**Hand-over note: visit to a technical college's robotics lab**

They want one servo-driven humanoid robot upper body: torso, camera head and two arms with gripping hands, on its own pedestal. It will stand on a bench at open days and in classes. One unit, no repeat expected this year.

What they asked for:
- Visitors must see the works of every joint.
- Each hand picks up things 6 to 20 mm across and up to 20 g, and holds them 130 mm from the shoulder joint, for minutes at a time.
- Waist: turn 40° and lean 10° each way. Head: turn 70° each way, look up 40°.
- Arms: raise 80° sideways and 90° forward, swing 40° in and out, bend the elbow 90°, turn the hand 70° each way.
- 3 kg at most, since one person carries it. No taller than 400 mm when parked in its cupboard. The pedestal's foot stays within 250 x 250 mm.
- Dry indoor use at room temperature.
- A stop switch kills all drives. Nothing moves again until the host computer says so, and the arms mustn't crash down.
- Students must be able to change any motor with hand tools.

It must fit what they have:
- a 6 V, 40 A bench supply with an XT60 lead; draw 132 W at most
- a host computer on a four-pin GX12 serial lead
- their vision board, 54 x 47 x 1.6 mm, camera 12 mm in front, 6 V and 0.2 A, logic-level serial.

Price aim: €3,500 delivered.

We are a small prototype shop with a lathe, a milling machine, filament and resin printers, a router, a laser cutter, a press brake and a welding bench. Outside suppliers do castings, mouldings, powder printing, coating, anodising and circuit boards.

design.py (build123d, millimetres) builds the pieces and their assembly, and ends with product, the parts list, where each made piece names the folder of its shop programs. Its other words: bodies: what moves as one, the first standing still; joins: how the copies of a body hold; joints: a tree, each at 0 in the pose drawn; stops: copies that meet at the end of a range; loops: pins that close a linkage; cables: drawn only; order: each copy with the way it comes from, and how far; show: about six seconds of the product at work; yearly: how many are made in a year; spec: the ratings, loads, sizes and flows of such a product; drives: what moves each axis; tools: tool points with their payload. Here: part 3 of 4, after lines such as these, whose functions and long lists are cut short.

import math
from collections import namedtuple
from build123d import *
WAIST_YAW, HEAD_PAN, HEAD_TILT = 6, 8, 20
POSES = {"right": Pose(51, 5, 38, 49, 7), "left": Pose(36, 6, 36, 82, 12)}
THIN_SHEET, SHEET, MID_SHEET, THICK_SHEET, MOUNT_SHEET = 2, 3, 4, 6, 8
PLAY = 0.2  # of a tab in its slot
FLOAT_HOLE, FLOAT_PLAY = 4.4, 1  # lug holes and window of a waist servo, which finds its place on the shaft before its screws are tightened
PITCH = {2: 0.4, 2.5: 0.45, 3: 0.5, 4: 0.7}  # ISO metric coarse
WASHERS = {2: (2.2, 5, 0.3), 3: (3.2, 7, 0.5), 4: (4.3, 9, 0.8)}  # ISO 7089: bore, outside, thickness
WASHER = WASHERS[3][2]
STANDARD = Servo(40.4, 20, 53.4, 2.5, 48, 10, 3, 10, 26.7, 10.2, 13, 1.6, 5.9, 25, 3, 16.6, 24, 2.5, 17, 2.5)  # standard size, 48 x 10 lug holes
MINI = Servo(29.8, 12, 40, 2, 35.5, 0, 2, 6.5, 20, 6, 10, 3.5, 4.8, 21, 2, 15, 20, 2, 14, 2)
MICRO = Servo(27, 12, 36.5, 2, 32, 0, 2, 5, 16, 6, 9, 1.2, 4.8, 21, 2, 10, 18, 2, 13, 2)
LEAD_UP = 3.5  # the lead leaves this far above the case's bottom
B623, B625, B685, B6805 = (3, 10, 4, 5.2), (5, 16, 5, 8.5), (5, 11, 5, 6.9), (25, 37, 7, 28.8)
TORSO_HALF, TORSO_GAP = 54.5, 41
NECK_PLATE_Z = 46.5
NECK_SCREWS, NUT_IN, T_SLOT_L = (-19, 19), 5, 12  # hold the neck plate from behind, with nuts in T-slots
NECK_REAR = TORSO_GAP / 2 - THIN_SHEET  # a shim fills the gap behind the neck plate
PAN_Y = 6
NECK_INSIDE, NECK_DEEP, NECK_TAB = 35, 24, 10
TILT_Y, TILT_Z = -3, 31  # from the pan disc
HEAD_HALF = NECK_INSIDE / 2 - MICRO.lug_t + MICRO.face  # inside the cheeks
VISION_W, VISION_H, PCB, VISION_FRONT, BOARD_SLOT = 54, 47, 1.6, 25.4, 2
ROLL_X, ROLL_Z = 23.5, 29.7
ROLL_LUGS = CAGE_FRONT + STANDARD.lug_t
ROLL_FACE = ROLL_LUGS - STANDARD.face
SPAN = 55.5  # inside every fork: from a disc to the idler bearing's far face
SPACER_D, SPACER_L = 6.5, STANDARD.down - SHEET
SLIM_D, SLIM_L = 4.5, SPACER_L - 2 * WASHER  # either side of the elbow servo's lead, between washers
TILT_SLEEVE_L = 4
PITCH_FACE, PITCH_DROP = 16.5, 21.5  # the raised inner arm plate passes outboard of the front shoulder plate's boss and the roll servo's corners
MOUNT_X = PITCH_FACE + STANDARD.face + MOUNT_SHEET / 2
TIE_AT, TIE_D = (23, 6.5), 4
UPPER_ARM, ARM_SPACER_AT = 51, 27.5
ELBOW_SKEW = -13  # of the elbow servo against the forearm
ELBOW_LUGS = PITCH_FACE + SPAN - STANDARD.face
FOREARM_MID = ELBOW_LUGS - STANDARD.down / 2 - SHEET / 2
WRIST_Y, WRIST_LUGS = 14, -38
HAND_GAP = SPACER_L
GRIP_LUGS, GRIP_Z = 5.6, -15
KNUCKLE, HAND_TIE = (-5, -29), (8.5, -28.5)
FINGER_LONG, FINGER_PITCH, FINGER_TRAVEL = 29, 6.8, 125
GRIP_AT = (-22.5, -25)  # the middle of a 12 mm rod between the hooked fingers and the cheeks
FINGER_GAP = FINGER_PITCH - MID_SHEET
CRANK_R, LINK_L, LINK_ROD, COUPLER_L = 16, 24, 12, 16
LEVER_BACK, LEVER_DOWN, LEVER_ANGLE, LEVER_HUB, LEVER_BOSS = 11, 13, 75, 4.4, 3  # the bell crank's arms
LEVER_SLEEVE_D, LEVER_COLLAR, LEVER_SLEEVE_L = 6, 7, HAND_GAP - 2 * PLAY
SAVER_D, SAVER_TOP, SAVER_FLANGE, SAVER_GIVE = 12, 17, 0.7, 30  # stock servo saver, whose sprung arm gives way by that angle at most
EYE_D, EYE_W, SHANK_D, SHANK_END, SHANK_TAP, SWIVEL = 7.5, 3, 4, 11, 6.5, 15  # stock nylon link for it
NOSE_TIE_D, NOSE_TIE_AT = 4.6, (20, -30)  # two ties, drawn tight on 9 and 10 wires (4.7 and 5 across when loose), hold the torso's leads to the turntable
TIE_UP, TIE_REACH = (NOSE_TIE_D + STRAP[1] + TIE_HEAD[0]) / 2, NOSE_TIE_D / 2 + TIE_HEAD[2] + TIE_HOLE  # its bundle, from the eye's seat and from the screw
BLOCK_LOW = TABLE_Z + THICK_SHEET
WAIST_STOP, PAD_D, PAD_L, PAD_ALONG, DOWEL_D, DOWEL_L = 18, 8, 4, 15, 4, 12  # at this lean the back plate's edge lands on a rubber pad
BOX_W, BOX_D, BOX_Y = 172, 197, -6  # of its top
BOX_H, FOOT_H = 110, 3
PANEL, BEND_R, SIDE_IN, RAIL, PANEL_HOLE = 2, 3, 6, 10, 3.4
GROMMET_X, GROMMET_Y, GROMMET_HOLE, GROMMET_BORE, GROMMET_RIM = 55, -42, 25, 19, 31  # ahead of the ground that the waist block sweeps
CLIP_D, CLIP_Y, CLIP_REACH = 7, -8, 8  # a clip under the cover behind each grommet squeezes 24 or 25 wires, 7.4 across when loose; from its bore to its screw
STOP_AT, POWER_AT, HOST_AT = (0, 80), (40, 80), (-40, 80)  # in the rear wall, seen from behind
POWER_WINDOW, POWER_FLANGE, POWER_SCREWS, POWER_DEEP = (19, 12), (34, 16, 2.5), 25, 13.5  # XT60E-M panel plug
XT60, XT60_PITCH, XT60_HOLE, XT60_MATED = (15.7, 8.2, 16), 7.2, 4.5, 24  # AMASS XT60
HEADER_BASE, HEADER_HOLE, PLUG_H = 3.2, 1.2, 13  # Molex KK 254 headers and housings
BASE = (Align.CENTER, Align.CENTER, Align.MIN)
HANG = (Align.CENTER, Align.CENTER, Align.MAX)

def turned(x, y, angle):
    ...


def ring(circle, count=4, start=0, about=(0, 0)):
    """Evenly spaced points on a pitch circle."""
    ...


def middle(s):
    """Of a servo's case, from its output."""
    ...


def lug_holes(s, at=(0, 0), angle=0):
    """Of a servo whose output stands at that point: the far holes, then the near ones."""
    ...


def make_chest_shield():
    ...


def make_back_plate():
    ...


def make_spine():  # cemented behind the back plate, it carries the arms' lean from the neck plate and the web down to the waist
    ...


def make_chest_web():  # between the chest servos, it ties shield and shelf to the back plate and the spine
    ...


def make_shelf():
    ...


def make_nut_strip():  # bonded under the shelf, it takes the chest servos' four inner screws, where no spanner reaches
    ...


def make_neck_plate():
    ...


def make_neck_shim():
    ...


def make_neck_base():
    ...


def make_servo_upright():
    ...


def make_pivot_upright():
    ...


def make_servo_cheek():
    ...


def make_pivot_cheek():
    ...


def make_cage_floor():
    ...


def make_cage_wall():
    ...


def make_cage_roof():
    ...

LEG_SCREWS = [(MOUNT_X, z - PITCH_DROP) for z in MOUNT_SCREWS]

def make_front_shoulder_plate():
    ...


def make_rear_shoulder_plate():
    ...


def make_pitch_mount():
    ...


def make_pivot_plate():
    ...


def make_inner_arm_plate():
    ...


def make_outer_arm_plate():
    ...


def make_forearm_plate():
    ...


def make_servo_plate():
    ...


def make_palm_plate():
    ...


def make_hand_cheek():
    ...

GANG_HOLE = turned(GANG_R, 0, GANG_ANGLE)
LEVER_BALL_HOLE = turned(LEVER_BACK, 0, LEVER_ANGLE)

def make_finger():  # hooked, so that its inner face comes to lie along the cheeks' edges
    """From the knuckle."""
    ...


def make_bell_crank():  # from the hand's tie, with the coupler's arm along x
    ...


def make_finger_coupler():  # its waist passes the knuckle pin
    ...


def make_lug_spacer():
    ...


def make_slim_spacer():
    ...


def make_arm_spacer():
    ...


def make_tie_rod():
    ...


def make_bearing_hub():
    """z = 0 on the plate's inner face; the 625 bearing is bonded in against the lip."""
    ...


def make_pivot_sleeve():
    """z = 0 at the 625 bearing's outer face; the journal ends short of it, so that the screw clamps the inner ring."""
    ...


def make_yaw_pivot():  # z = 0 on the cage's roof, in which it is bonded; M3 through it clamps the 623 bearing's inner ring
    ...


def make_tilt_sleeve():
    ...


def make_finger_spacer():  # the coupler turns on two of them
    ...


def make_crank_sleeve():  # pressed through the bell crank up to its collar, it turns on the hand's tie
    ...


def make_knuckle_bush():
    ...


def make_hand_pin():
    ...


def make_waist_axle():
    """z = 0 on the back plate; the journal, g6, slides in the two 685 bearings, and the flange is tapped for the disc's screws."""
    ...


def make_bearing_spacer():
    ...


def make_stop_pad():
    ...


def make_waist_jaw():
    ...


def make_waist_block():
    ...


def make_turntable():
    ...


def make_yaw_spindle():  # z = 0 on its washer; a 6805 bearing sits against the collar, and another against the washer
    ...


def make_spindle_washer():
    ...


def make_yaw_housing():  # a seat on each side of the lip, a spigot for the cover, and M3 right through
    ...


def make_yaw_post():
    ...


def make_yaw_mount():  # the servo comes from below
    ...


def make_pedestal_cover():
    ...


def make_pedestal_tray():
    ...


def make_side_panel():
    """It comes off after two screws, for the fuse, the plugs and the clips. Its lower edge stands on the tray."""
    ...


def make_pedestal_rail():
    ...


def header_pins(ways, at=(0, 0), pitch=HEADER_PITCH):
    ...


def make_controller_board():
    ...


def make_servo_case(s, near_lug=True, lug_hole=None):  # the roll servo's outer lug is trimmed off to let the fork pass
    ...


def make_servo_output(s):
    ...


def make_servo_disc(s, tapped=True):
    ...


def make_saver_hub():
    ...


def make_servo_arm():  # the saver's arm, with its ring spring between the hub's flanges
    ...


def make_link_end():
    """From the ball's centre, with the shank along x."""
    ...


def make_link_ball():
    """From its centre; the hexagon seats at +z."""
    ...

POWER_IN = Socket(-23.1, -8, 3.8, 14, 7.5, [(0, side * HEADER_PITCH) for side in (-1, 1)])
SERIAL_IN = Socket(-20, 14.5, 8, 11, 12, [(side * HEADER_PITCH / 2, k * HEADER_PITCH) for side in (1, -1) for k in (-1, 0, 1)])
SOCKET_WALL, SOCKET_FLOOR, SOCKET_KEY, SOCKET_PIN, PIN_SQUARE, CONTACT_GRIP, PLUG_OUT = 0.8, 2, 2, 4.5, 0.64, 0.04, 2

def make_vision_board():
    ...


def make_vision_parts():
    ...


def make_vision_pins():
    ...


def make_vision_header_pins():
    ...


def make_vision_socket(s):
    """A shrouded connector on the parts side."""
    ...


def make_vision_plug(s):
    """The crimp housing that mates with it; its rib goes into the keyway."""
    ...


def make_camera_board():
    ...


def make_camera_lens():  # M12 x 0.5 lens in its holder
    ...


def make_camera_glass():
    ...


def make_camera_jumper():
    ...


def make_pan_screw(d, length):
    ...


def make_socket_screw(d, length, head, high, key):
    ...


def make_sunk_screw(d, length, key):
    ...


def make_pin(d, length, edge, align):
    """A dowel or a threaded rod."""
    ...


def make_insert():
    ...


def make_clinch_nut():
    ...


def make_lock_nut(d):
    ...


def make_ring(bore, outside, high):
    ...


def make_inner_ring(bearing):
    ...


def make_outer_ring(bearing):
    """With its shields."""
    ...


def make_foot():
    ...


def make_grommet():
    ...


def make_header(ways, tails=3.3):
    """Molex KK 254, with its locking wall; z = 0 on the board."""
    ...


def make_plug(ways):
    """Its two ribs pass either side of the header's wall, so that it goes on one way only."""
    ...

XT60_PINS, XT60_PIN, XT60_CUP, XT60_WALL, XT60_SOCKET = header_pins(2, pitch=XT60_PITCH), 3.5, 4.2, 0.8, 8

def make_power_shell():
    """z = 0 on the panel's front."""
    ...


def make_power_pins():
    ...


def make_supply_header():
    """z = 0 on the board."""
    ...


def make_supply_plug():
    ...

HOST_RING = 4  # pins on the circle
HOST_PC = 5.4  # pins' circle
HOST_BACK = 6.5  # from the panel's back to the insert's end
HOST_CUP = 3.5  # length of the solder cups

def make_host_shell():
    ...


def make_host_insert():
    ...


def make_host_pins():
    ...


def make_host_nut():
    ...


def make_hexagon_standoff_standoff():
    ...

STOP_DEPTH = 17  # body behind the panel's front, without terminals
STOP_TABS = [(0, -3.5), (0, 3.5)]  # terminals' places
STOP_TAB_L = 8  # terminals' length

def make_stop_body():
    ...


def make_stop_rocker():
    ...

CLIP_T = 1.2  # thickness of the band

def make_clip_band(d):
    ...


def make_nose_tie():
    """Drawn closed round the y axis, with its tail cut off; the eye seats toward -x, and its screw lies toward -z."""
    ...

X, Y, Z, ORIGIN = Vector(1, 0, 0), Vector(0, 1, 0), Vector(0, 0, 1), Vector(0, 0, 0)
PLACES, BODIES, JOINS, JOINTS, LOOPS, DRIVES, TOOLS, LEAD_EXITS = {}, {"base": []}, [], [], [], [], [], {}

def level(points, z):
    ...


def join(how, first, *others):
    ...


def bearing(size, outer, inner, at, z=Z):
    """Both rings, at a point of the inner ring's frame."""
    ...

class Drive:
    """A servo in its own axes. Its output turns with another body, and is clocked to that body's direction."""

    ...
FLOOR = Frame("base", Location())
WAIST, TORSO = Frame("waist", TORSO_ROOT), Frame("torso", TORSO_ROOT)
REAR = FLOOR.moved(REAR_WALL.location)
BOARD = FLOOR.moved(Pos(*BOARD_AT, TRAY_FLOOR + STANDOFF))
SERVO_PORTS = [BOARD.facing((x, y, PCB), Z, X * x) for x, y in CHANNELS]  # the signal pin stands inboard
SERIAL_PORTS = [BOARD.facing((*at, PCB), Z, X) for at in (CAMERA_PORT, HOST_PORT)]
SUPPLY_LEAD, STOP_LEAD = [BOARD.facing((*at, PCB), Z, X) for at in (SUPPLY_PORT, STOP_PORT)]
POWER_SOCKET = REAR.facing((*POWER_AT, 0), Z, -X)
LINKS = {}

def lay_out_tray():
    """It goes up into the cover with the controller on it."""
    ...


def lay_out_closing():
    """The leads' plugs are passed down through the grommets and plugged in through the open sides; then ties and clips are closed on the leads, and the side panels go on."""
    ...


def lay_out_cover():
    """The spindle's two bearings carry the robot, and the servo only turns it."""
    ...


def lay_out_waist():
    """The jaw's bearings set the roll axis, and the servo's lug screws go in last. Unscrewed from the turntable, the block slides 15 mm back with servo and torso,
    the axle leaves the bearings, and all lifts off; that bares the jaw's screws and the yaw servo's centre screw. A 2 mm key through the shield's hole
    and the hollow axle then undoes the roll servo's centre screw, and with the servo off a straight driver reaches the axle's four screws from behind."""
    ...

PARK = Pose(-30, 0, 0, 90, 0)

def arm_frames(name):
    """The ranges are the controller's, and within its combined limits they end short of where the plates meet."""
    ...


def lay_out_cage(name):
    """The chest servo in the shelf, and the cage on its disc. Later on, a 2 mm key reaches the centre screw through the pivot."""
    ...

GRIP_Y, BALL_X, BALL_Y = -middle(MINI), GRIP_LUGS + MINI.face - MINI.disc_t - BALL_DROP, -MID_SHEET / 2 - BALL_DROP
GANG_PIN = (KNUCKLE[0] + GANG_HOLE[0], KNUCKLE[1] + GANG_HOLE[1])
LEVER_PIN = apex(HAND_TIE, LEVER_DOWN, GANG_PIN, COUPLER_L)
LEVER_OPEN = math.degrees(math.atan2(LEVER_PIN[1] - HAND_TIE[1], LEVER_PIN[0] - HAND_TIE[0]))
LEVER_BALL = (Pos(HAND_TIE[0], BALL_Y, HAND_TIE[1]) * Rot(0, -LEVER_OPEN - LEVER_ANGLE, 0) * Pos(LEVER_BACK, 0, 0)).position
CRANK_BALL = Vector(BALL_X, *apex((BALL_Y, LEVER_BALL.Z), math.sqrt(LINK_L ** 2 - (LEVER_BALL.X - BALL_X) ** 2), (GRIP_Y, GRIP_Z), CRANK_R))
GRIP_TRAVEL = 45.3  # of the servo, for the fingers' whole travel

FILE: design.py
def lay_out_hand(name, wrist):
    """There is no thumb: the fingers pinch things of 6 to 20 mm against the cheeks' edges. Once they bear, the servo saver gives way, from 0.07 N m on, and the controller
    stops closing when the servo draws a third of its stall current. That is its steady 0.1 N m, and 1 to 3 N in the fingers' crook; 20 g need 0.35 N."""
    hand = LINKS[name][5]
    crank = hand.facing((0, GRIP_Y, GRIP_Z), X, CRANK_BALL - Vector(BALL_X, GRIP_Y, GRIP_Z), f"{name} crank")
    fingers = hand.moved(Pos(KNUCKLE[0], 0, KNUCKLE[1]), f"{name} fingers")
    lever = hand.moved(Pos(HAND_TIE[0], 0, HAND_TIE[1]) * Rot(0, -LEVER_OPEN, 0), f"{name} bell crank")
    gang, pin = [Vector(x, FINGER_PITCH / 2, z) for x, z in (GANG_PIN, LEVER_PIN)]
    coupler = hand.facing(gang, Y, pin - gang, f"{name} coupler")
    along = (LEVER_BALL - CRANK_BALL).normalized()
    link = hand.facing(CRANK_BALL, X - along * along.X, along, f"{name} link")
    grip = Drive(f"{name} grip", "Mini", hand, (GRIP_LUGS, GRIP_Y, GRIP_Z), X, Y, crank, X)
    horn = grip.turning.moved(body=f"{name} servo arm")
    saver = [grip.turning.put("Saver hub"), horn.put("Servo arm")]
    crank.hinge(f"{name} grip", hand, Z, 0, GRIP_TRAVEL, after={f"{name} saver": 0})
    horn.hinge(f"{name} saver", crank, Z, -SAVER_GIVE, 0, after={f"{name} grip": GRIP_TRAVEL}, holds_by=saver)
    fingers.hinge(f"{name} fingers", hand, Y, 0, FINGER_TRAVEL)
    lever.hinge(f"{name} bell crank", hand, Y, -1, 68)
    coupler.hinge(f"{name} coupler", fingers, Z, -110, 1)
    swing = SWIVEL + round(abs(math.degrees(math.asin(along.Y))))  # with the hand open, the eye leans to one side
    JOINTS.append({"name": f"{name} link", "type": "ball", "on": lever.body, "moves": link.body, "at": hand.point(LEVER_BALL), "axis": hand.way(Y) * hand.side,
                   "range": {"tilt": [-SWIVEL, 5], "lean": [-5, swing], "turn": [-65, 5]}})
    LOOPS.append({"between": [coupler.body, lever.body], "at": hand.point(pin), "axis": hand.way(Y)})
    LOOPS.append({"type": "ball", "between": [link.body, horn.body], "at": hand.point(CRANK_BALL), "axis": hand.way(X)})
    TOOLS.append({"on": (palm := hand.lay("Palm plate", (0, 0, -SHEET / 2))), "at": hand.point((GRIP_AT[0], 0, GRIP_AT[1])), "payload_kg": 0.02})
    cheeks = [hand.lay("Hand cheek", (0, side * (HAND_GAP + SHEET) / 2, 0), X, Z) for side in (-1, 1)]
    plate = grip.servo_plate()
    join("glue", palm, *cheeks)
    join("glue", plate, *cheeks)

    def hand_pin(at):
        return hand.step(hand.put("Hand pin", (at[0], -HAND_GAP / 2, at[1]), Y), Y, 25)

    def pin_screws(at):
        return [hand.screws("M2x8", [(at[0], side * (HAND_GAP / 2 + SHEET), at[1])], Y * side) for side in (-1, 1)]

    half, (gang_x, gang_z), (ball_x, ball_z) = MID_SHEET / 2, GANG_HOLE, LEVER_BALL_HOLE
    blades = [fingers.lay("Finger", (0, k * FINGER_PITCH, 0), X, Z) for k in (1, 0, -1)]
    spacers = [fingers.put("Finger spacer", (gang_x, side * half, gang_z), Y * side) for side in (1, -1)]
    comb = [hand.step(blades[0]), hand.step(spacers[0], -Y, 5), hand.step(coupler.put("Finger coupler"), -Y, 5), hand.step(blades[1], -Y, 5), hand.step(spacers[1], -Y, 5),
            hand.step(blades[2], -Y, 5), fingers.screws("M2x20", [(gang_x, FINGER_PITCH + half, gang_z)], Y), fingers.nuts(2, [(gang_x, -FINGER_PITCH - half, gang_z)], -Y),
            hand_pin(KNUCKLE), *[hand.step(hand.put("Knuckle bush", (KNUCKLE[0], side * HAND_GAP / 2, KNUCKLE[1]), -Y * side), Y * side, 6) for side in (-1, 1)]]
    bell, sleeve = lever.lay("Bell crank", ORIGIN, X, Z), lever.put("Crank sleeve", (0, -LEVER_SLEEVE_L / 2, 0), Y)
    join("press", bell, sleeve)
    ends = [[link.put("Link end"), horn.put("Link ball", (CRANK_R, 0, BALL_X - GRIP_LUGS))],
            [link.put("Link end", (LINK_L, 0, 0), Y, -X), lever.put("Link ball", (ball_x, BALL_Y, ball_z), Y)]]
    push_rod = [link.step(link.put("Link rod", ((LINK_L + LINK_ROD) / 2, 0, 0), X)), link.step(ends[0], -X, 8), link.step(ends[1], X, 8)]
    rocker = [hand.step(bell), hand.step(sleeve, Y, 20), hand_pin(HAND_TIE), *hand.group("push rod", push_rod, -Y, 10),
              lever.screws("M2x8", [(ball_x, half, ball_z)], Y)]
    comb += [*hand.group("bell crank", rocker, X, 25), hand.step(lever.put("Finger spacer", (LEVER_DOWN, half, 0), Y), Y, 6), lever.washers(2, [(LEVER_DOWN, half + FINGER_GAP, 0)], Y),
             lever.screws("M2x10", [(LEVER_DOWN, half + FINGER_GAP + WASHERS[2][2], 0)], Y), lever.nuts(2, [(LEVER_DOWN, -half, 0)], -Y)]
    return [*wrist.disc("Mini disc"), hand.step(palm, -Z, 8), wrist.disc_screws("M2x5", 2), hand.step(cheeks[0], -Y, 8), hand.step(plate, Y, 40), hand.step(cheeks[1], Y, 12),
            *grip.bolted("M2x8"), *hand.group("fingers", comb, -Z, 45), *pin_screws(KNUCKLE), *pin_screws(HAND_TIE),
            horn.step(saver, Z, 8), grip.centre_screw(), horn.screws("M2x6", [(CRANK_R, 0, MINI.face)])]


def lay_out_arm(name):
    _, cage, fork, upper, fore, hand = LINKS[name]
    roll = Drive(f"{name} shoulder roll", "Roll", cage, (ROLL_X, ROLL_LUGS, ROLL_Z), -Y, X, fork, X)
    pitch_y = ROLL_FACE + SPAN / 2 + middle(STANDARD)
    pitch = Drive(f"{name} shoulder pitch", "Shoulder", fork, (PITCH_FACE + STANDARD.face, pitch_y, -PITCH_DROP), -X, -Y, upper, Y)
    elbow = Drive(f"{name} elbow", "Elbow", fore, (ELBOW_LUGS, 0, 0), X, Vector(0, *turned(0, 1, ELBOW_SKEW)), upper, Y)
    wrist = Drive(f"{name} wrist", "Mini", fore, (FOREARM_MID + middle(MINI), WRIST_Y, WRIST_LUGS), -Z, -X, hand, Y)

    # forearm, with the hand
    outer, inner = [fore.lay("Forearm plate", (FOREARM_MID + side * (SPACER_L + SHEET) / 2, 0, 0), Y, Z) for side in (1, -1)]
    plate = wrist.servo_plate()
    join("glue", plate, outer, inner)
    lugs = lug_holes(STANDARD)
    far, near = lugs[:2], lugs[2:]
    spacers = [elbow.frame.put("Lug spacer", p, -Z) for p in level(far, -SHEET)] + [elbow.frame.put("Slim spacer", p, -Z) for p in level(near, -SHEET - WASHER)]
    steps = [fore.step(outer), elbow.step(), elbow.frame.washers(3, level(near, -SHEET), -Z), elbow.frame.step(spacers, -Z, 25), elbow.lug_screws("M3x12"),
             elbow.frame.washers(3, level(near, -SHEET - WASHER - SLIM_L), -Z),
             *elbow.disc("Tapped disc"), *elbow.pivot_plate(), fore.step(plate, -X, 45), fore.step(inner, -X, 15),
             elbow.frame.screws("M3x10", level(lugs, -2 * SHEET - SPACER_L), -Z), *wrist.bolted("M2x8"), *lay_out_hand(name, wrist)]

    # upper arm, round the elbow and pitch servos
    inner, outer = [upper.lay(piece, (x, 0, 0), -Z, Y) for piece, x in (("Inner arm plate", PITCH_FACE - SHEET / 2), ("Outer arm plate", PITCH_FACE + SPAN + SHEET / 2))]
    spacer = [upper.step(upper.put("Arm spacer", (PITCH_FACE, 0, -ARM_SPACER_AT), X), -X, 10), upper.screws("M3x10", [(PITCH_FACE + SPAN + SHEET, 0, -ARM_SPACER_AT)], X)]
    mount = fork.lay("Pitch mount", (MOUNT_X, ROLL_FACE + SPAN / 2, -PITCH_DROP), -Y, Z)
    inserts = {side: [fork.put("Insert", (x, ROLL_FACE + (1 + side) * SPAN / 2, z), Y * side) for x, z in LEG_SCREWS] for side in (-1, 1)}
    join("press", mount, *inserts[-1], *inserts[1])  # set with a hot iron
    pitch_unit = [fork.step(mount), *[fork.step(pair, Y * side, 8) for side, pair in inserts.items()], pitch.step(), pitch.frame.washers(3, level(lugs, STANDARD.lug_t)),
                  pitch.lug_screws("M3x16", WASHER), pitch.frame.nuts(3, level(lugs, -MOUNT_SHEET), -Z, Y), *pitch.disc("Tapped disc"), *pitch.pivot_plate()]
    steps += [*upper.group("outer side", pitch.idler(outer) + spacer, X, 65), elbow.disc_screws("M2.5x6", 2), *fork.group("pitch servo", pitch_unit, Z, 30), *pitch.idler_screw(),
              *upper.group("inner side", elbow.idler(inner), -X, 15), pitch.disc_screws("M2.5x6", 2), *elbow.idler_screw(), upper.screws("M3x10", [(PITCH_FACE - SHEET, 0, -ARM_SPACER_AT)], -X)]

    # fork, round the roll servo
    front, rear = [fork.lay(piece, (0, y, 0), X, Z) for piece, y in (("Front shoulder plate", ROLL_FACE - SHEET / 2), ("Rear shoulder plate", ROLL_FACE + SPAN + SHEET / 2))]

    def fork_screws(y, out):
        seats = [Vector(x, y, z) for x, z in LEG_SCREWS]
        return [fork.washers(3, seats, out), fork.screws("M3x10", [seat + out * WASHER for seat in seats], out), fork.screws("M2.5x8", [(TIE_AT[0], y, TIE_AT[1])], out)]

    steps += [fork.step(front, -Y, 10), fork.step(fork.put("Tie rod", (TIE_AT[0], ROLL_FACE, TIE_AT[1]), Y), Z, 15), *fork_screws(ROLL_FACE - SHEET, -Y),
              *cage.group("roll servo", [roll.step(), *roll.disc("Tapped disc"), *roll.pivot_plate()], Y, 60), roll.disc_screws("M2.5x6", 4),
              *fork.group("rear side", roll.idler(rear), Y, 15), *fork_screws(ROLL_FACE + SPAN + SHEET, Y), *roll.idler_screw()]
    return [*cage.group("arm", steps, X, 40), roll.lug_screws("M3x12", SHEET, 2)]


NECK = TORSO.moved(Pos(0, PAN_Y, NECK_PLATE_Z + SHEET + MICRO.face) * Rot(0, 0, HEAD_PAN), "neck")
HEAD = NECK.moved(Pos(0, TILT_Y, TILT_Z) * Rot(-HEAD_TILT, 0, 0), "head")
VISION = HEAD.facing((0, -VISION_FRONT, 0), -Y, X)
VISION_PIECES = ["Vision board", "Vision parts", "Vision pins", "Camera board", "Camera lens", "Camera glass", "Camera jumper", "Vision header pins", "Vision serial socket", "Vision power socket"]

def lay_out_head(pan):
    NECK.hinge("head pan", TORSO, Z, -80, 80, HEAD_PAN)
    HEAD.hinge("head tilt", NECK, -X, -20, 50, HEAD_TILT)  # at -24 the vision board meets the neck
    tilt = Drive("head tilt", "Micro", NECK, (MICRO.face - HEAD_HALF, TILT_Y, TILT_Z), -X, Z, HEAD, Z)
    base = NECK.lay("Neck base", (0, 0, SHEET / 2))
    uprights = [NECK.lay(piece, (side * (NECK_INSIDE + SHEET) / 2, TILT_Y, TILT_Z), Y, Z) for piece, side in (("Servo upright", -1), ("Pivot upright", 1))]
    cheeks = [HEAD.lay(piece, (side * (HEAD_HALF + SHEET / 2), 0, 0), Y, Z) for piece, side in (("Servo cheek", -1), ("Pivot cheek", 1))]
    vision = [VISION.put(piece) for piece in VISION_PIECES]
    pivot = HEAD.moved(body="neck")
    seat = NECK_INSIDE / 2 + SHEET + TILT_SLEEVE_L
    rings = bearing(623, HEAD, pivot, (seat, 0, 0), X)
    join("glue", base, *uprights)
    plugs = [VISION.put(f"Vision {kind} plug") for kind in ("serial", "power")]
    for socket, plug in zip(vision[8:], plugs):
        join("press", socket, plug)  # held by its spring contacts
    join("glue", vision[0], *cheeks)  # its edges are bedded in neutral silicone, which peels off when the board is changed
    join("solder", vision[0], *vision[1:3], *vision[8:])
    join("glue", vision[1], vision[7])  # inside the bought unit: the pins are moulded into their strips
    join("solder", vision[3], vision[1], vision[6])  # inside the bought unit: the camera and its jumper are plugged on
    join("glue", vision[4], vision[3], vision[5])  # inside the bought unit: the lens and its holder are screwed
    join("glue", cheeks[1], rings[0])
    servo_side = [NECK.step(uprights[0]), tilt.step(-Z), tilt.lug_screws("M2x8", SHEET), tilt.frame.nuts(2, level(lug_holes(MICRO), 0), -Z, Y), *tilt.disc("Micro disc")]
    return [*pan.disc("Micro disc"), NECK.step(base, Z, 8), pan.disc_screws("M2x5", 2), *NECK.group("servo side", servo_side, Z, 10),
            HEAD.step(cheeks[0], -X, 8), tilt.disc_screws("M2x5", 2), *HEAD.group("vision", [HEAD.step(vision), VISION.step(plugs, -Z, 12)], X, 70),
            NECK.step(uprights[1], Z, 10), HEAD.step(pivot.put("Tilt sleeve", (seat, 0, 0), -X), X, 8),
            *HEAD.group("pivot side", [HEAD.step(cheeks[1]), HEAD.step(rings, X, 8)], X, 10), pivot.screws("M3x16", [(seat + B623[2], 0, 0)], X),
            pivot.nuts(3, [(NECK_INSIDE / 2, 0, 0)], -X)]


def lay_out_torso():
    """Shield, shelf, web, back plate and spine are cemented into one box. The neck plate isn't: with its two screws, the shim and the two pivot screws out,
    it slides back out of the shield's slots and lifts off, head and all, which frees the cages and the chest servos. Their inner screws run in the nut strip, and the outer nuts are reached from the open sides."""
    LINKS.update({name: arm_frames(name) for name in POSES})
    shelf, plate = TORSO.lay("Shelf", (0, 0, -SHEET / 2)), TORSO.lay("Neck plate", (0, 0, NECK_PLATE_Z + SHEET / 2))
    shield, web = TORSO.lay("Chest shield", (0, -(TORSO_GAP + SHEET) / 2, 0), X, Z), TORSO.lay("Chest web", ORIGIN, Y, Z)
    strip = TORSO.lay("Nut strip", (0, 0, -SHEET - MID_SHEET / 2))
    join("glue", shelf, shield, LINKS["back plate"], strip)
    join("glue", web, shelf, shield, LINKS["back plate"])
    servos, cages = zip(*[lay_out_cage(name) for name in POSES])
    pan = Drive("head pan", "Micro", TORSO, (0, PAN_Y, NECK_PLATE_Z + SHEET), Z, Y, NECK, X)
    neck = [TORSO.step(plate), pan.step(), pan.frame.screws("M2x8", level(lug_holes(MICRO), -SHEET), -Z), pan.frame.nuts(2, level(lug_holes(MICRO), MICRO.lug_t), Z, Y)]
    pivots = []
    for name in POSES:
        chest, cage = LINKS[name][:2]
        rings = bearing(623, chest, cage, (0, 0, NECK_PLATE_Z))
        join("glue", plate, rings[0])
        neck.append(TORSO.step(rings, Z, 8))
        pivots.append(cage.screws("M3x10", [(0, 0, NECK_PLATE_Z + B623[2])]))
    z = NECK_PLATE_Z + SHEET / 2
    built, put = TORSO.group("neck plate", neck, Z, 30)
    nuts = TORSO.step([TORSO.put("Nut M3", (x, NECK_REAR - NUT_IN, z), -Y, Z) for x in NECK_SCREWS], Z, 8)
    return [*TORSO.group("shoulders", [TORSO.step(shelf), TORSO.step(strip, -Z, 8), *sum(servos + cages, []), TORSO.step(web, -Z, 30)], -Y, 60), TORSO.step(shield, -Y, 10),
            built, {"put": put["put"], "path": [TORSO.way(Y) * (THIN_SHEET - PLAY), Z * 30]}, TORSO.step(TORSO.lay("Neck shim", (0, NECK_REAR + THIN_SHEET / 2, z), X, Z), Z, 12),
            nuts, TORSO.screws("M3x20", [(x, TORSO_GAP / 2 + SHEET + MID_SHEET, z) for x in NECK_SCREWS], Y), *pivots,
            *lay_out_head(pan), *lay_out_arm("right"), *lay_out_arm("left")]


ORDER = lay_out_cover() + lay_out_tray() + lay_out_waist() + lay_out_torso() + lay_out_closing()


# ================================================================ leads
WIRE_D, POWER_WIRE_D, WIRE_PITCH, LAY = 1.3, 3.8, 1.32, 18  # 0.33 and 4 mm2; LAY: one turn of a twisted lead
YELLOW, RED, DARK, ORANGE = "#e3bd2c plastic", "#c9372c plastic", "#15171b plastic", "#d9742b plastic"
SQUEEZED = 1.1  # between the rings of wires in a clip or tie
GROMMET_RING = 12  # eight leads stand round the grommet's bore
RIGHT, LEFT = -1, 1
ARM_JOINTS = ("shoulder roll", "shoulder pitch", "elbow", "wrist", "grip")
CHANNEL_JOINTS = [joint for name, head, waist in (("right", "pan", "roll"), ("left", "tilt", "yaw"))
                  for joint in (f"head {head}", f"{name} shoulder yaw", f"waist {waist}", *[f"{name} {part}" for part in ARM_JOINTS])]
CABLES = []


def on(frame, *points, across=None):
    """Stations of a lead: body, point, and the way in which its wires lie side by side, if that is set there."""
    return [(frame.body, frame.point(p), across and frame.way(across)) for p in points]


def hanging(frame, *points):
    """Points of the floor's frame that go with a body."""
    return [(frame.body, Vector(p), None) for p in points]


def course(stations, start, end):
    """Steps of a quarter lay along a smooth curve through the stations: point, direction, the last station's number, is it that station."""
    points = [p for _, p, _ in stations]
    chords = [b - a for a, b in zip(points, points[1:])]
    ways = [start, *[(u / u.length ** 2 + v / v.length ** 2).normalized() for u, v in zip(chords, chords[1:])], end]
    for number, (a, b, u, v) in enumerate(zip(points, points[1:], ways, ways[1:])):
        third = (b - a).length / 3
        curve = Edge.make_bezier(a, a + u * third, b - v * third, b)
        count = max(1, round(4 * curve.length / LAY))
        for k in range(count):
            yield curve @ (k / count), curve % (k / count), number, k == 0


def lead(stations, start, across, port, colours, twisted=range(0), tails=None):
    """Wires side by side from the first station, twisted between the stations named, into a plug on the controller. tails: each wire's own way to the first station."""
    top, wires = HEADER_BASE + PLUG_H, tails or [[] for _ in colours]
    stations = stations + on(port, (0, 0, top + 22), across=Y) + on(port, (0, 0, top + 9), (0, 0, top))
    for at, way, number, is_station in course(stations, start, -Z):
        body, _, flat = stations[number]
        spots = flat if isinstance(flat, list) else None
        if number == len(stations) - 2:
            across = port.way(X)
        elif is_station and flat and not spots:
            across = flat * math.copysign(1, flat.dot(across))
        across = (across - way * across.dot(way)).normalized()
        twisting = number in twisted and body == stations[number + 1][0]
        for k, wire in enumerate(wires):
            off = spots[k] if spots else across * (k - (len(colours) - 1) / 2) * WIRE_PITCH
            if is_station or twisting:
                wire.append([body, at + off, (way + way.cross(off) * (2 * math.pi / LAY * twisting)).normalized()])
        if twisting:
            across = way.cross(across)
    for wire, colour, (x, y) in zip(wires, colours, header_pins(len(colours))):
        CABLES.append({"d": WIRE_D, "finish": colour, "through": [*wire, ["base", port.point((x, y, top)), -Z]]})


def grommet(side, place):
    """Over the rim and down, at one of eight places that count from outboard toward the rear."""
    (x, y), (x_over, y_over) = [ring(circle, 8, about=(GROMMET_X, GROMMET_Y))[place] for circle in (GROMMET_RING, GROMMET_RING + 14)]
    return on(FLOOR, (side * x_over, y_over, BOX_H + 7), (side * x, y, BOX_H + 1), (side * x, y, BOX_H - 7))


def bundle(d, *counts):
    """The spots (across, up) of wires that are squeezed into a bore, ring by ring from its wall."""
    return [spot for k, count in enumerate(counts) for spot in ring(d - WIRE_D - 2 * k * SQUEEZED, count, 90)]


def gripped(frame, side, spots, count, x, ys, z):
    """Stations along y in a clip or tie, where each of the lead's wires takes the next free spot."""
    taken = [Vector(side * across, 0, up) for across, up in (spots.pop(0) for _ in range(count))]
    mean = sum(taken, ORIGIN) / count
    return [(frame.body, frame.point(Vector(side * x, y, z) + mean), [frame.point(spot) - frame.point(mean) for spot in taken]) for y in ys]


IN_TIES, IN_CLIPS = [{side: bundle(d, *counts) for side in (RIGHT, LEFT)} for d, counts in ((NOSE_TIE_D, (8, 2)), (CLIP_D, (14, 8, 3)))]


def over_the_nose(side, layer, count=3):
    """Through a tie on the turntable, and, three leads one upon another, round a loop that takes up the waist's yaw ahead of the block."""
    (x, y), up, place = NOSE_TIE_AT, layer * WIRE_PITCH, 4 + layer
    tie = gripped(WAIST, side, IN_TIES[side], count, x, [y + along for along in (8, 3, -3, -8)], BLOCK_LOW + TIE_UP)
    loop = [(17, -56, 6), (17, -72, 4), (29, -80, 3.5), (37 + 4 * layer, -68, 4), *[(35 + 3 * layer, -54, 6), (32, -41, 6)][:1 - layer]]
    first, *rest = [(side * x, y, BOX_H + z + up) for x, y, z in loop]
    return tie + on(FLOOR, first, across=X) + on(FLOOR, *rest) + grommet(side, place)


def under_the_cover(side, count=3):
    """From the grommet through the clip that grips the leads, and down."""
    clip = gripped(FLOOR, side, IN_CLIPS[side], count, GROMMET_X, [CLIP_Y + y for y in (-8, -5, 5, 8)], BOX_H - PANEL - CLIP_T - CLIP_D / 2)
    x, y, z = clip[-1][1]
    return on(FLOOR, (x, GROMMET_Y + 15, z - 7), across=X) + clip + on(FLOOR, (x, y + 10, z - 10), across=X)


def servo_lead(joint, stations, twisted=range(0)):
    f, s, channel = LEAD_EXITS[joint].frame, LEAD_EXITS[joint].size, CHANNEL_JOINTS.index(joint)
    port = SERVO_PORTS[channel]
    if f.body != "base":
        x, y, _ = port.point(ORIGIN)
        side = RIGHT if x < 0 else LEFT
        stations = stations + under_the_cover(side) + on(FLOOR, (x + side * 4 * (1 + channel % 4), y / 2, 72))
    lead(on(f, (s.axis - 1, 0, LEAD_UP - s.down)) + stations, f.way(X), f.way(Y), port, (YELLOW, RED, DARK), twisted)


def over_pitch_servo(name):
    return on(LINKS[name][2].moved(Pos(PITCH_FACE, 0, 0)), (40, -27, -13), (38, -16, -6), (38, 22, -6), (42, 30, -24))


def lying(*points):
    """Flat on the right of the cover, outside the ground that the waist block sweeps."""
    (x, y), *rest = points
    return on(FLOOR, (x, y, BOX_H + WIRE_D), across=X) + on(FLOOR, *level(rest, BOX_H + WIRE_D))


def drooping(*points):
    """Beside the left side panel, and up over the cover's edge."""
    x, y, _ = points[-1]
    return on(FLOOR, *points, (BOX_W / 2 + 6, y, BOX_H - 4), (BOX_W / 2 - 4, y, BOX_H + 6))


# Each arm's leads hang free. Over all ranges, the longest way from a servo round arm and torso to its grommet is, from roll to grip, 230, 252, 262, 267 and 322 mm;
# outside the pedestal each lead is at least 30 mm longer than that, and the grip's 50. What the pose leaves over lies on the cover or hangs beside it
servo_lead("head pan", on(TORSO, (-6, 17, 35), (-15, 20, 27), (-19, 31, 14), (-32, 33, 4), (-40, 32, -10), (-40, 32, -34))
           + hanging(TORSO, (-41, 26, 151), (-37, 20, 143), (-34, 12, 150), (-41, 9, 157), (-48, 10, 149), (-43, 10, 137)) + on(WAIST, (-33, -2, -79)) + over_the_nose(RIGHT, 0), range(7, 12))
servo_lead("right shoulder yaw", hanging(TORSO, (-55, -5, 176), (-60, -2, 163), (-57, 2, 148), (-50, 2, 136)) + on(WAIST, (-33, -9, -75)) + over_the_nose(RIGHT, 1), range(1, 4))
servo_lead("waist roll", on(WAIST, (-17, 65, -54), (-23, 62, -48), (-29, 54, -52), (-29, 42, -68), (-27, 20, -81), (-26, -8, -82)) + over_the_nose(RIGHT, -1))
servo_lead("right shoulder roll", hanging(LINKS["right"][1], (-57, 34, 226), (-60, 36, 203), (-58, 38, 183), (-65, 40, 171), (-68, 36, 150))
           + on(FLOOR, (-71, 26, 123), (-63, 10, 114), (-58, -8, 112.5), (-53, -23, 112), (-39, -23, 112), (-37, -10, 112), (-48, -1, 113), (-57, -12, 117)) + grommet(RIGHT, 2), range(1, 5))
servo_lead("right shoulder pitch", over_pitch_servo("right") + on(FLOOR, (-110, 71, 164), (-118, 70, 145), (-114, 68, 128), (-99, 60, 120), (-81, 42, 118), (-72, 14, 114), (-67, -12, 115)) + grommet(RIGHT, 1))
servo_lead("right elbow", on(LINKS["right"][4], (PITCH_FACE + 14, 4, 20)) + on(FLOOR, (-69, 34, 160), (-62, 42, 150), (-68, 47, 139), (-91, 52, 127), (-112, 56, 125), (-122, 58, 115), (-113, 54, 106),
                                                                   (-98, 44, 106), (-87, 28, 116), (-77, 20, 121), (-72, 2, 118), (-76, -26, 116), (-77, -52, 115), (-70, -60, 118), (-68, -51, 121)) + grommet(RIGHT, 0))
servo_lead("right wrist", on(LINKS["right"][4], (PITCH_FACE, 19, -24)) + on(FLOOR, (-127, -18, 142), (-140, -32, 128), (-135, -26, 118), (-110, 0, 117), (-92, 8, 114), (-78, 2, 113))
           + lying((-76, -14), (-76, -44), (-76, -78), (-68, -87), (-52, -85), (-50, -75), (-60, -72), (-66, -63)) + grommet(RIGHT, 7))
servo_lead("right grip", on(FLOOR, (-155, -52, 126), (-159, -68, 114), (-149, -66, 109), (-131, -42, 111), (-114, -26, 105), (-99, -14, 111), (-88, -9, 115))
           + lying((-81, -22), (-81, -50), (-81, -84), (-70, -93), (-58, -89), (-44, -92), (-20, -96), (-13, -90))
           + on(FLOOR, (-22, -86, 111.5), across=Y) + on(FLOOR, (-42, -83, 112), (-47, -72, 113), (-54, -65, 115)) + grommet(RIGHT, 6))
servo_lead("head tilt", on(NECK, (-4, 7, 44), (-1, 16, 35), (0, 27, 12)) + on(TORSO, (2, 33, 35), (10, 32, 4)) + hanging(TORSO, (45, 32, 178), (55, 32, 165), (67, 30, 155), (70, 24, 141), (52, 8, 124))
           + on(WAIST, (28, -7, -83)) + over_the_nose(LEFT, -1), range(6, 9))
servo_lead("left shoulder yaw", hanging(TORSO, (54, 6, 175), (52, 9, 161), (63, 15, 149), (65, 12, 138), (50, -2, 130)) + on(WAIST, (30, -13, -76)) + over_the_nose(LEFT, 1), range(1, 5))
servo_lead("waist yaw", on(FLOOR, (24, -4, 54), (36, -22, 66)))
servo_lead("left shoulder roll", hanging(LINKS["left"][1], (58, 44, 226), (57, 46, 204), (63, 42, 182), (68, 40, 166), (77, 38, 154), (80, 35, 140))
           + drooping((90, 33, 120), (91, 32, 96), (91, 21, 80), (91, 10, 92)) + on(FLOOR, (68, -6, 114), (58, -16, 115)) + grommet(LEFT, 2), range(1, 6))
servo_lead("left shoulder pitch", over_pitch_servo("left") + on(FLOOR, (104, 78, 202), (107, 70, 181), (109, 56, 147), (100, 28, 125), (84, 4, 115), (74, -20, 114)) + grommet(LEFT, 1))
servo_lead("left elbow", on(LINKS["left"][4], (PITCH_FACE + 14, 4, 19)) + on(FLOOR, (93, 37, 159), (97, 40, 148), (109, 34, 139)) + drooping((108, 24, 112), (104, 14, 58), (100, -12, 36), (97, -38, 60)) + grommet(LEFT, 0))
servo_lead("left wrist", on(LINKS["left"][4], (PITCH_FACE - 1, 24, -24)) + on(FLOOR, (113, -10, 147), (106, 0, 134)) + drooping((100, 6, 110), (97, 2, 50), (95, -24, 27), (94, -50, 52)) + grommet(LEFT, 7))
servo_lead("left grip", on(LINKS["left"][5], (-10, 24, -12)) + on(FLOOR, (124, -34, 158), (106, -18, 145), (94, -6, 132)) + drooping((91, -3, 112), (90, -6, 46), (90, -32, 24), (90, -60, 48))
           + on(FLOOR, (64, -65, 114)) + grommet(LEFT, 6))


def camera_tail(socket, pin, *stations):
    """One wire from its plug on the vision board, back past the tilt servo."""
    x, y = socket.pins[pin]
    way = on(VISION, (socket.x + x, socket.y + y, -PCB - socket.tall - PLUG_OUT)) + list(stations)
    return [[way[number][0], at, heading] for at, heading, number, is_station in course(way + BEHIND_NECK, HEAD.way(Y), -Z) if is_station]


# The supply wires pass under the tilt disc, between upright and cheek, and the serial wires over the upright; behind the neck they join
BEHIND_NECK = on(NECK, (-5, 28, 10))
CAMERA_TAILS = ([camera_tail(POWER_IN, k, *on(HEAD, (-22, -3, 2 * k - 10)), *on(NECK, (-22, 5, 25 + 2 * k), (-22, 10, 27 + 2 * k), (-17, 15, 27 + 2 * k), (2 * k - 9, 22, 23))) for k in (0, 1)]
                + [camera_tail(SERIAL_IN, k + 1, *on(HEAD, (-18, 1, 16 + 2 * k)), *on(NECK, (2 * k - 12, 16, 42), (2 * k - 6, 24, 27))) for k in (0, 1)])
lead(BEHIND_NECK + on(TORSO, (-2, 37, 32), (16, 36, 3)) + hanging(TORSO, (46, 38, 182), (64, 36, 160), (70, 31, 138), (50, 14, 128)) + on(WAIST, (27, -7, -79))
     + over_the_nose(LEFT, 0, 4) + under_the_cover(LEFT, 4) + on(FLOOR, (42, 22, 76), (24, 20, 68)), -Z, NECK.way(X), SERIAL_PORTS[0], (RED, DARK, YELLOW, ORANGE), tails=CAMERA_TAILS)


def wire(d, colour, start, port, pin, top):
    """From a terminal in the rear wall, in a bow to a plug on the controller."""
    CABLES.append({"d": d, "finish": colour, "through": [["base", start, -Y], ["base", port.point((*pin, top)), -Z]]})


def wire_pedestal():
    top = HEADER_BASE + PLUG_H
    for colour, pin in zip((DARK, RED), XT60_PINS):
        wire(POWER_WIRE_D, colour, POWER_SOCKET.point((*pin, -POWER_DEEP - 4)), SUPPLY_LEAD, pin, XT60_MATED)
    for (_, y), pin in zip(STOP_TABS, header_pins(2)):  # each on a 6.3 mm push-on receptacle
        wire(WIRE_D, RED, REAR.point((STOP_AT[0], STOP_AT[1] + y, -STOP_DEPTH - STOP_TAB_L)), STOP_LEAD, pin, top)
    for colour, cup, pin in zip((ORANGE, DARK, YELLOW, RED), ring(HOST_PC, HOST_RING, 90 + 180 / HOST_RING, HOST_AT), header_pins(4)):
        wire(WIRE_D, colour, REAR.point((*cup, -PANEL - HOST_BACK - HOST_CUP)), SERIAL_PORTS[1], pin, top)


wire_pedestal()


def copies(piece, shape):
    return [place * shape for place in PLACES[piece]]


if __name__ == "__main__":
    assembly = Compound(children=[
        *copies("Chest shield", make_chest_shield()),  # Chest shield
        *copies("Back plate", make_back_plate()),  # Back plate
        *copies("Spine", make_spine()),  # Spine
        *copies("Chest web", make_chest_web()),  # Chest web
        *copies("Shelf", make_shelf()),  # Shelf
        *copies("Nut strip", make_nut_strip()),  # Nut strip
        *copies("Neck plate", make_neck_plate()),  # Neck plate
        *copies("Neck shim", make_neck_shim()),  # Neck shim
        *copies("Neck base", make_neck_base()),  # Neck base
        *copies("Servo upright", make_servo_upright()),  # Servo upright
        *copies("Pivot upright", make_pivot_upright()),  # Pivot upright
        *copies("Servo cheek", make_servo_cheek()),  # Servo cheek
        *copies("Pivot cheek", make_pivot_cheek()),  # Pivot cheek
        *copies("Cage floor", make_cage_floor()),  # Cage floor
        *copies("Cage wall", make_cage_wall()),  # Cage wall
        *copies("Cage roof", make_cage_roof()),  # Cage roof
        *copies("Front shoulder plate", make_front_shoulder_plate()),  # Front shoulder plate
        *copies("Rear shoulder plate", make_rear_shoulder_plate()),  # Rear shoulder plate
        *copies("Pitch mount", make_pitch_mount()),  # Pitch mount
        *copies("Inner arm plate", make_inner_arm_plate()),  # Inner arm plate
        *copies("Outer arm plate", make_outer_arm_plate()),  # Outer arm plate
        *copies("Forearm plate", make_forearm_plate()),  # Forearm plate
        *copies("Servo plate", make_servo_plate()),  # Servo plate
        *copies("Palm plate", make_palm_plate()),  # Palm plate
        *copies("Hand cheek", make_hand_cheek()),  # Hand cheek
        *copies("Finger", make_finger()),  # Finger
        *copies("Bell crank", make_bell_crank()),  # Bell crank
        *copies("Finger coupler", make_finger_coupler()),  # Finger coupler
        *copies("Pivot plate", make_pivot_plate()),  # Pivot plate
        *copies("Bearing hub", make_bearing_hub()),  # Bearing hub
        *copies("Pivot sleeve", make_pivot_sleeve()),  # Pivot sleeve
        *copies("Yaw pivot", make_yaw_pivot()),  # Yaw pivot
        *copies("Tilt sleeve", make_tilt_sleeve()),  # Tilt sleeve
        *copies("Lug spacer", make_lug_spacer()),  # Lug spacer
        *copies("Slim spacer", make_slim_spacer()),  # Slim spacer
        *copies("Arm spacer", make_arm_spacer()),  # Arm spacer
        *copies("Tie rod", make_tie_rod()),  # Tie rod
        *copies("Finger spacer", make_finger_spacer()),  # Finger spacer
        *copies("Crank sleeve", make_crank_sleeve()),  # Crank sleeve
        *copies("Knuckle bush", make_knuckle_bush()),  # Knuckle bush
        *copies("Hand pin", make_hand_pin()),  # Hand pin
        *copies("Waist axle", make_waist_axle()),  # Waist axle
        *copies("Bearing spacer", make_bearing_spacer()),  # Bearing spacer
        *copies("Stop pad", make_stop_pad()),  # Stop pad
        *copies("Waist jaw", make_waist_jaw()),  # Waist jaw
        *copies("Waist block", make_waist_block()),  # Waist block
        *copies("Turntable", make_turntable()),  # Turntable
        *copies("Yaw spindle", make_yaw_spindle()),  # Yaw spindle
        *copies("Spindle washer", make_spindle_washer()),  # Spindle washer
        *copies("Yaw housing", make_yaw_housing()),  # Yaw housing
        *copies("Yaw post", make_yaw_post()),  # Yaw post
        *copies("Yaw mount", make_yaw_mount()),  # Yaw mount
        *copies("Pedestal cover", make_pedestal_cover()),  # Pedestal cover
        *copies("Pedestal tray", make_pedestal_tray()),  # Pedestal tray
        *copies("Side panel", make_side_panel()),  # Side panel
        *copies("Pedestal rail", make_pedestal_rail()),  # Pedestal rail
        *copies("Controller board", make_controller_board()),  # Controller board
        *copies("Waist servo case", make_servo_case(STANDARD, lug_hole=FLOAT_HOLE)),  # Waist servo case
        *copies("Waist servo output", make_servo_output(STANDARD)),  # Waist servo output
        *copies("Shoulder servo case", make_servo_case(STANDARD)),  # Shoulder servo case
        *copies("Shoulder servo output", make_servo_output(STANDARD)),  # Shoulder servo output
        *copies("Roll servo case", make_servo_case(STANDARD, near_lug=False)),  # Roll servo case
        *copies("Roll servo output", make_servo_output(STANDARD)),  # Roll servo output
        *copies("Elbow servo case", make_servo_case(STANDARD)),  # Elbow servo case
        *copies("Elbow servo output", make_servo_output(STANDARD)),  # Elbow servo output
        *copies("Mini servo case", make_servo_case(MINI)),  # Mini servo case
        *copies("Mini servo output", make_servo_output(MINI)),  # Mini servo output
        *copies("Micro servo case", make_servo_case(MICRO)),  # Micro servo case
        *copies("Micro servo output", make_servo_output(MICRO)),  # Micro servo output
        *copies("Tapped disc", make_servo_disc(STANDARD)),  # Tapped disc
        *copies("Plain disc", make_servo_disc(STANDARD, tapped=False)),  # Plain disc
        *copies("Mini disc", make_servo_disc(MINI)),  # Mini disc
        *copies("Micro disc", make_servo_disc(MICRO)),  # Micro disc
        *copies("Saver hub", make_saver_hub()),  # Saver hub
        *copies("Servo arm", make_servo_arm()),  # Servo arm
        *copies("Link end", make_link_end()),  # Link end
        *copies("Link ball", make_link_ball()),  # Link ball
        *copies("Link rod", make_pin(2, LINK_ROD, 0.24, HANG)),  # Link rod
        *copies("Vision board", make_vision_board()),  # Vision board
        *copies("Vision parts", make_vision_parts()),  # Vision parts
        *copies("Vision pins", make_vision_pins()),  # Vision pins
        *copies("Vision header pins", make_vision_header_pins()),  # Vision header pins
        *copies("Vision serial socket", make_vision_socket(SERIAL_IN)),  # Vision serial socket
        *copies("Vision power socket", make_vision_socket(POWER_IN)),  # Vision power socket
        *copies("Vision serial plug", make_vision_plug(SERIAL_IN)),  # Vision serial plug
        *copies("Vision power plug", make_vision_plug(POWER_IN)),  # Vision power plug
        *copies("Camera board", make_camera_board()),  # Camera board
        *copies("Camera lens", make_camera_lens()),  # Camera lens
        *copies("Camera glass", make_camera_glass()),  # Camera glass
        *copies("Camera jumper", make_camera_jumper()),  # Camera jumper
        *copies("Foot", make_foot()),  # Foot
        *copies("Grommet", make_grommet()),  # Grommet
        *copies("Bearing 623 outer ring", make_outer_ring(B623)),  # Bearing 623 outer ring
        *copies("Bearing 623 inner ring", make_inner_ring(B623)),  # Bearing 623 inner ring
        *copies("Bearing 625 outer ring", make_outer_ring(B625)),  # Bearing 625 outer ring
        *copies("Bearing 625 inner ring", make_inner_ring(B625)),  # Bearing 625 inner ring
        *copies("Bearing 685 outer ring", make_outer_ring(B685)),  # Bearing 685 outer ring
        *copies("Bearing 685 inner ring", make_inner_ring(B685)),  # Bearing 685 inner ring
        *copies("Bearing 6805 outer ring", make_outer_ring(B6805)),  # Bearing 6805 outer ring
        *copies("Bearing 6805 inner ring", make_inner_ring(B6805)),  # Bearing 6805 inner ring
        *copies("Power socket shell", make_power_shell()),  # Power socket shell
        *copies("Power socket pins", make_power_pins()),  # Power socket pins
        *copies("Host socket shell", make_host_shell()),  # Host socket shell
        *copies("Host socket insert", make_host_insert()),  # Host socket insert
        *copies("Host socket pins", make_host_pins()),  # Host socket pins
        *copies("Host socket nut", make_host_nut()),  # Host socket nut
        *copies("Servo header", make_header(3)),  # Servo header
        *copies("Servo plug", make_plug(3)),  # Servo plug
        *copies("Serial header", make_header(4)),  # Serial header
        *copies("Serial plug", make_plug(4)),  # Serial plug
        *copies("Stop header", make_header(2)),  # Stop header
        *copies("Stop plug", make_plug(2)),  # Stop plug
        *copies("Supply header", make_supply_header()),  # Supply header
        *copies("Supply plug", make_supply_plug()),  # Supply plug
        *copies("Stop switch body", make_stop_body()),  # Stop switch body
        *copies("Stop switch rocker", make_stop_rocker()),  # Stop switch rocker
        *copies("Cable clip", make_clip_band(CLIP_D)),  # Cable clip
        *copies("Nose tie", make_nose_tie()),  # Nose tie
        *copies("Standoff", make_hexagon_standoff_standoff()),  # Standoff
        *copies("Stop dowel", make_pin(DOWEL_D, DOWEL_L, 0.4, BASE)),  # Stop dowel
        *copies("Insert", make_insert()),  # Insert
        *copies("Clinch nut", make_clinch_nut()),  # Clinch nut
        *copies("Washer M2", make_ring(*WASHERS[2])),  # Washer M2
        *copies("Washer M3", make_ring(*WASHERS[3])),  # Washer M3
        *copies("Washer M4", make_ring(*WASHERS[4])),  # Washer M4
        *copies("Nut M2", make_lock_nut(2)),  # Nut M2
        *copies("Nut M3", make_lock_nut(3)),  # Nut M3
        *copies("Nut M4", make_lock_nut(4)),  # Nut M4
        *copies("Button screw M3x6", make_socket_screw(3, 6, 5.7, 1.65, 2)),  # Button screw M3x6
        *copies("Button screw M3x8", make_socket_screw(3, 8, 5.7, 1.65, 2)),  # Button screw M3x8
        *copies("Button screw M4x8", make_socket_screw(4, 8, 7.6, 2.2, 2.5)),  # Button screw M4x8
        *copies("Button screw M4x12", make_socket_screw(4, 12, 7.6, 2.2, 2.5)),  # Button screw M4x12
        *copies("Sunk screw M2.5x6", make_sunk_screw(2.5, 6, 1.5)),  # Sunk screw M2.5x6
        *copies("Sunk screw M3x8", make_sunk_screw(3, 8, 2)),  # Sunk screw M3x8
        *copies("Case screw M2x30", make_pan_screw(2, 30)),  # Case screw M2x30
        *copies("Cap screw M2x35", make_socket_screw(2, 35, 3.8, 2, 1.5)),  # Cap screw M2x35
        *copies("Cap screw M4x30", make_socket_screw(4, 30, 7, 4, 3)),  # Cap screw M4x30
        *copies("Disc screw M2x6", make_pan_screw(2, 6)),  # Disc screw M2x6
        *copies("Disc screw M3x6", make_pan_screw(3, 6)),  # Disc screw M3x6
        *copies("Screw M2x5", make_pan_screw(2, 5)),  # Screw M2x5
        *copies("Screw M2x6", make_pan_screw(2, 6)),  # Screw M2x6
        *copies("Screw M2x8", make_pan_screw(2, 8)),  # Screw M2x8
        *copies("Screw M2x10", make_pan_screw(2, 10)),  # Screw M2x10
        *copies("Screw M2x20", make_pan_screw(2, 20)),  # Screw M2x20
        *copies("Screw M2.5x6", make_pan_screw(2.5, 6)),  # Screw M2.5x6
        *copies("Screw M2.5x8", make_pan_screw(2.5, 8)),  # Screw M2.5x8
        *copies("Screw M2.5x10", make_pan_screw(2.5, 10)),  # Screw M2.5x10
        *copies("Screw M2.5x12", make_pan_screw(2.5, 12)),  # Screw M2.5x12
        *copies("Screw M3x6", make_pan_screw(3, 6)),  # Screw M3x6
        *copies("Screw M3x8", make_pan_screw(3, 8)),  # Screw M3x8
        *copies("Screw M3x10", make_pan_screw(3, 10)),  # Screw M3x10
        *copies("Screw M3x12", make_pan_screw(3, 12)),  # Screw M3x12
        *copies("Screw M3x16", make_pan_screw(3, 16)),  # Screw M3x16
        *copies("Screw M3x20", make_pan_screw(3, 20)),  # Screw M3x20
        *copies("Screw M3x25", make_pan_screw(3, 25)),  # Screw M3x25
        *copies("Screw M4x16", make_pan_screw(4, 16)),  # Screw M4x16
    ])


def made(name, material, finish):
    return {name: {"folder": name.lower().replace(" ", "_"), "material": material, "finish": finish}}


def bought(name, sold_as, material, finish, grams, threads=(), **more):
    return {name: {"bought": sold_as, "material": material, "finish": finish, "grams": grams, **({"threads": list(threads)} if threads else {}), **more}}


def thread(d, start, end, male=False, pitch=None):
    return {"male": male, "d": d, "pitch": pitch or PITCH[d], "from": list(start), "to": list(end)}


def disc_threads(s):
    return [thread(s.disc_screw, (x, y, s.face), (x, y, s.face - s.disc_t)) for x, y in ring(s.circle)]


def parked(name):
    return {f"{name} {joint}": to - now for joint, to, now in zip(("shoulder yaw", "shoulder roll", "shoulder pitch", "elbow", "wrist"), PARK, POSES[name])}


def show(*moves):
    angles = dict(AS_DRAWN)
    return [{"move": (angles := angles | move), "seconds": seconds} for seconds, move in moves]


AS_DRAWN = {drive["joint"]: 0 for drive in DRIVES} | {f"{name} saver": 0 for name in POSES}

CLEAR_PLATES = ["Chest shield", "Back plate", "Spine", "Chest web", "Shelf", "Neck plate", "Neck shim", "Neck base", "Servo upright", "Pivot upright", "Servo cheek", "Pivot cheek", "Cage wall", "Cage roof",
                "Front shoulder plate", "Rear shoulder plate", "Inner arm plate", "Outer arm plate", "Forearm plate", "Servo plate", "Palm plate", "Hand cheek", "Finger"]
CMUCAM, BALL_LINK = "CMUcam vision board with OV6620 camera module, logic-level serial port, 6 V 0.2 A", "ball link M2, nylon, 11 mm, with 4.8 mm ball nut"
SAVER = "servo saver for mini servos, 16 mm arm, 21-tooth spline, gives way from 0.07 N m"
STOP = "round rocker switch, hole 23, on-off, 16 A 250 V"
XT60E, GX12 = "AMASS XT60E-M panel connector, 2 pins, 30 A, 60 A peak", "GX aviation connector, 12 mm panel socket, 4 pins, 125 V, 5 A"
WHITE, BLACK, BROWN, GREEN, AMBER = "#dfe4ea plastic", "#15171b plastic", "#5a4a38 plastic", "#1d6338 plastic", "#e3b21c plastic"
PIECES = {}
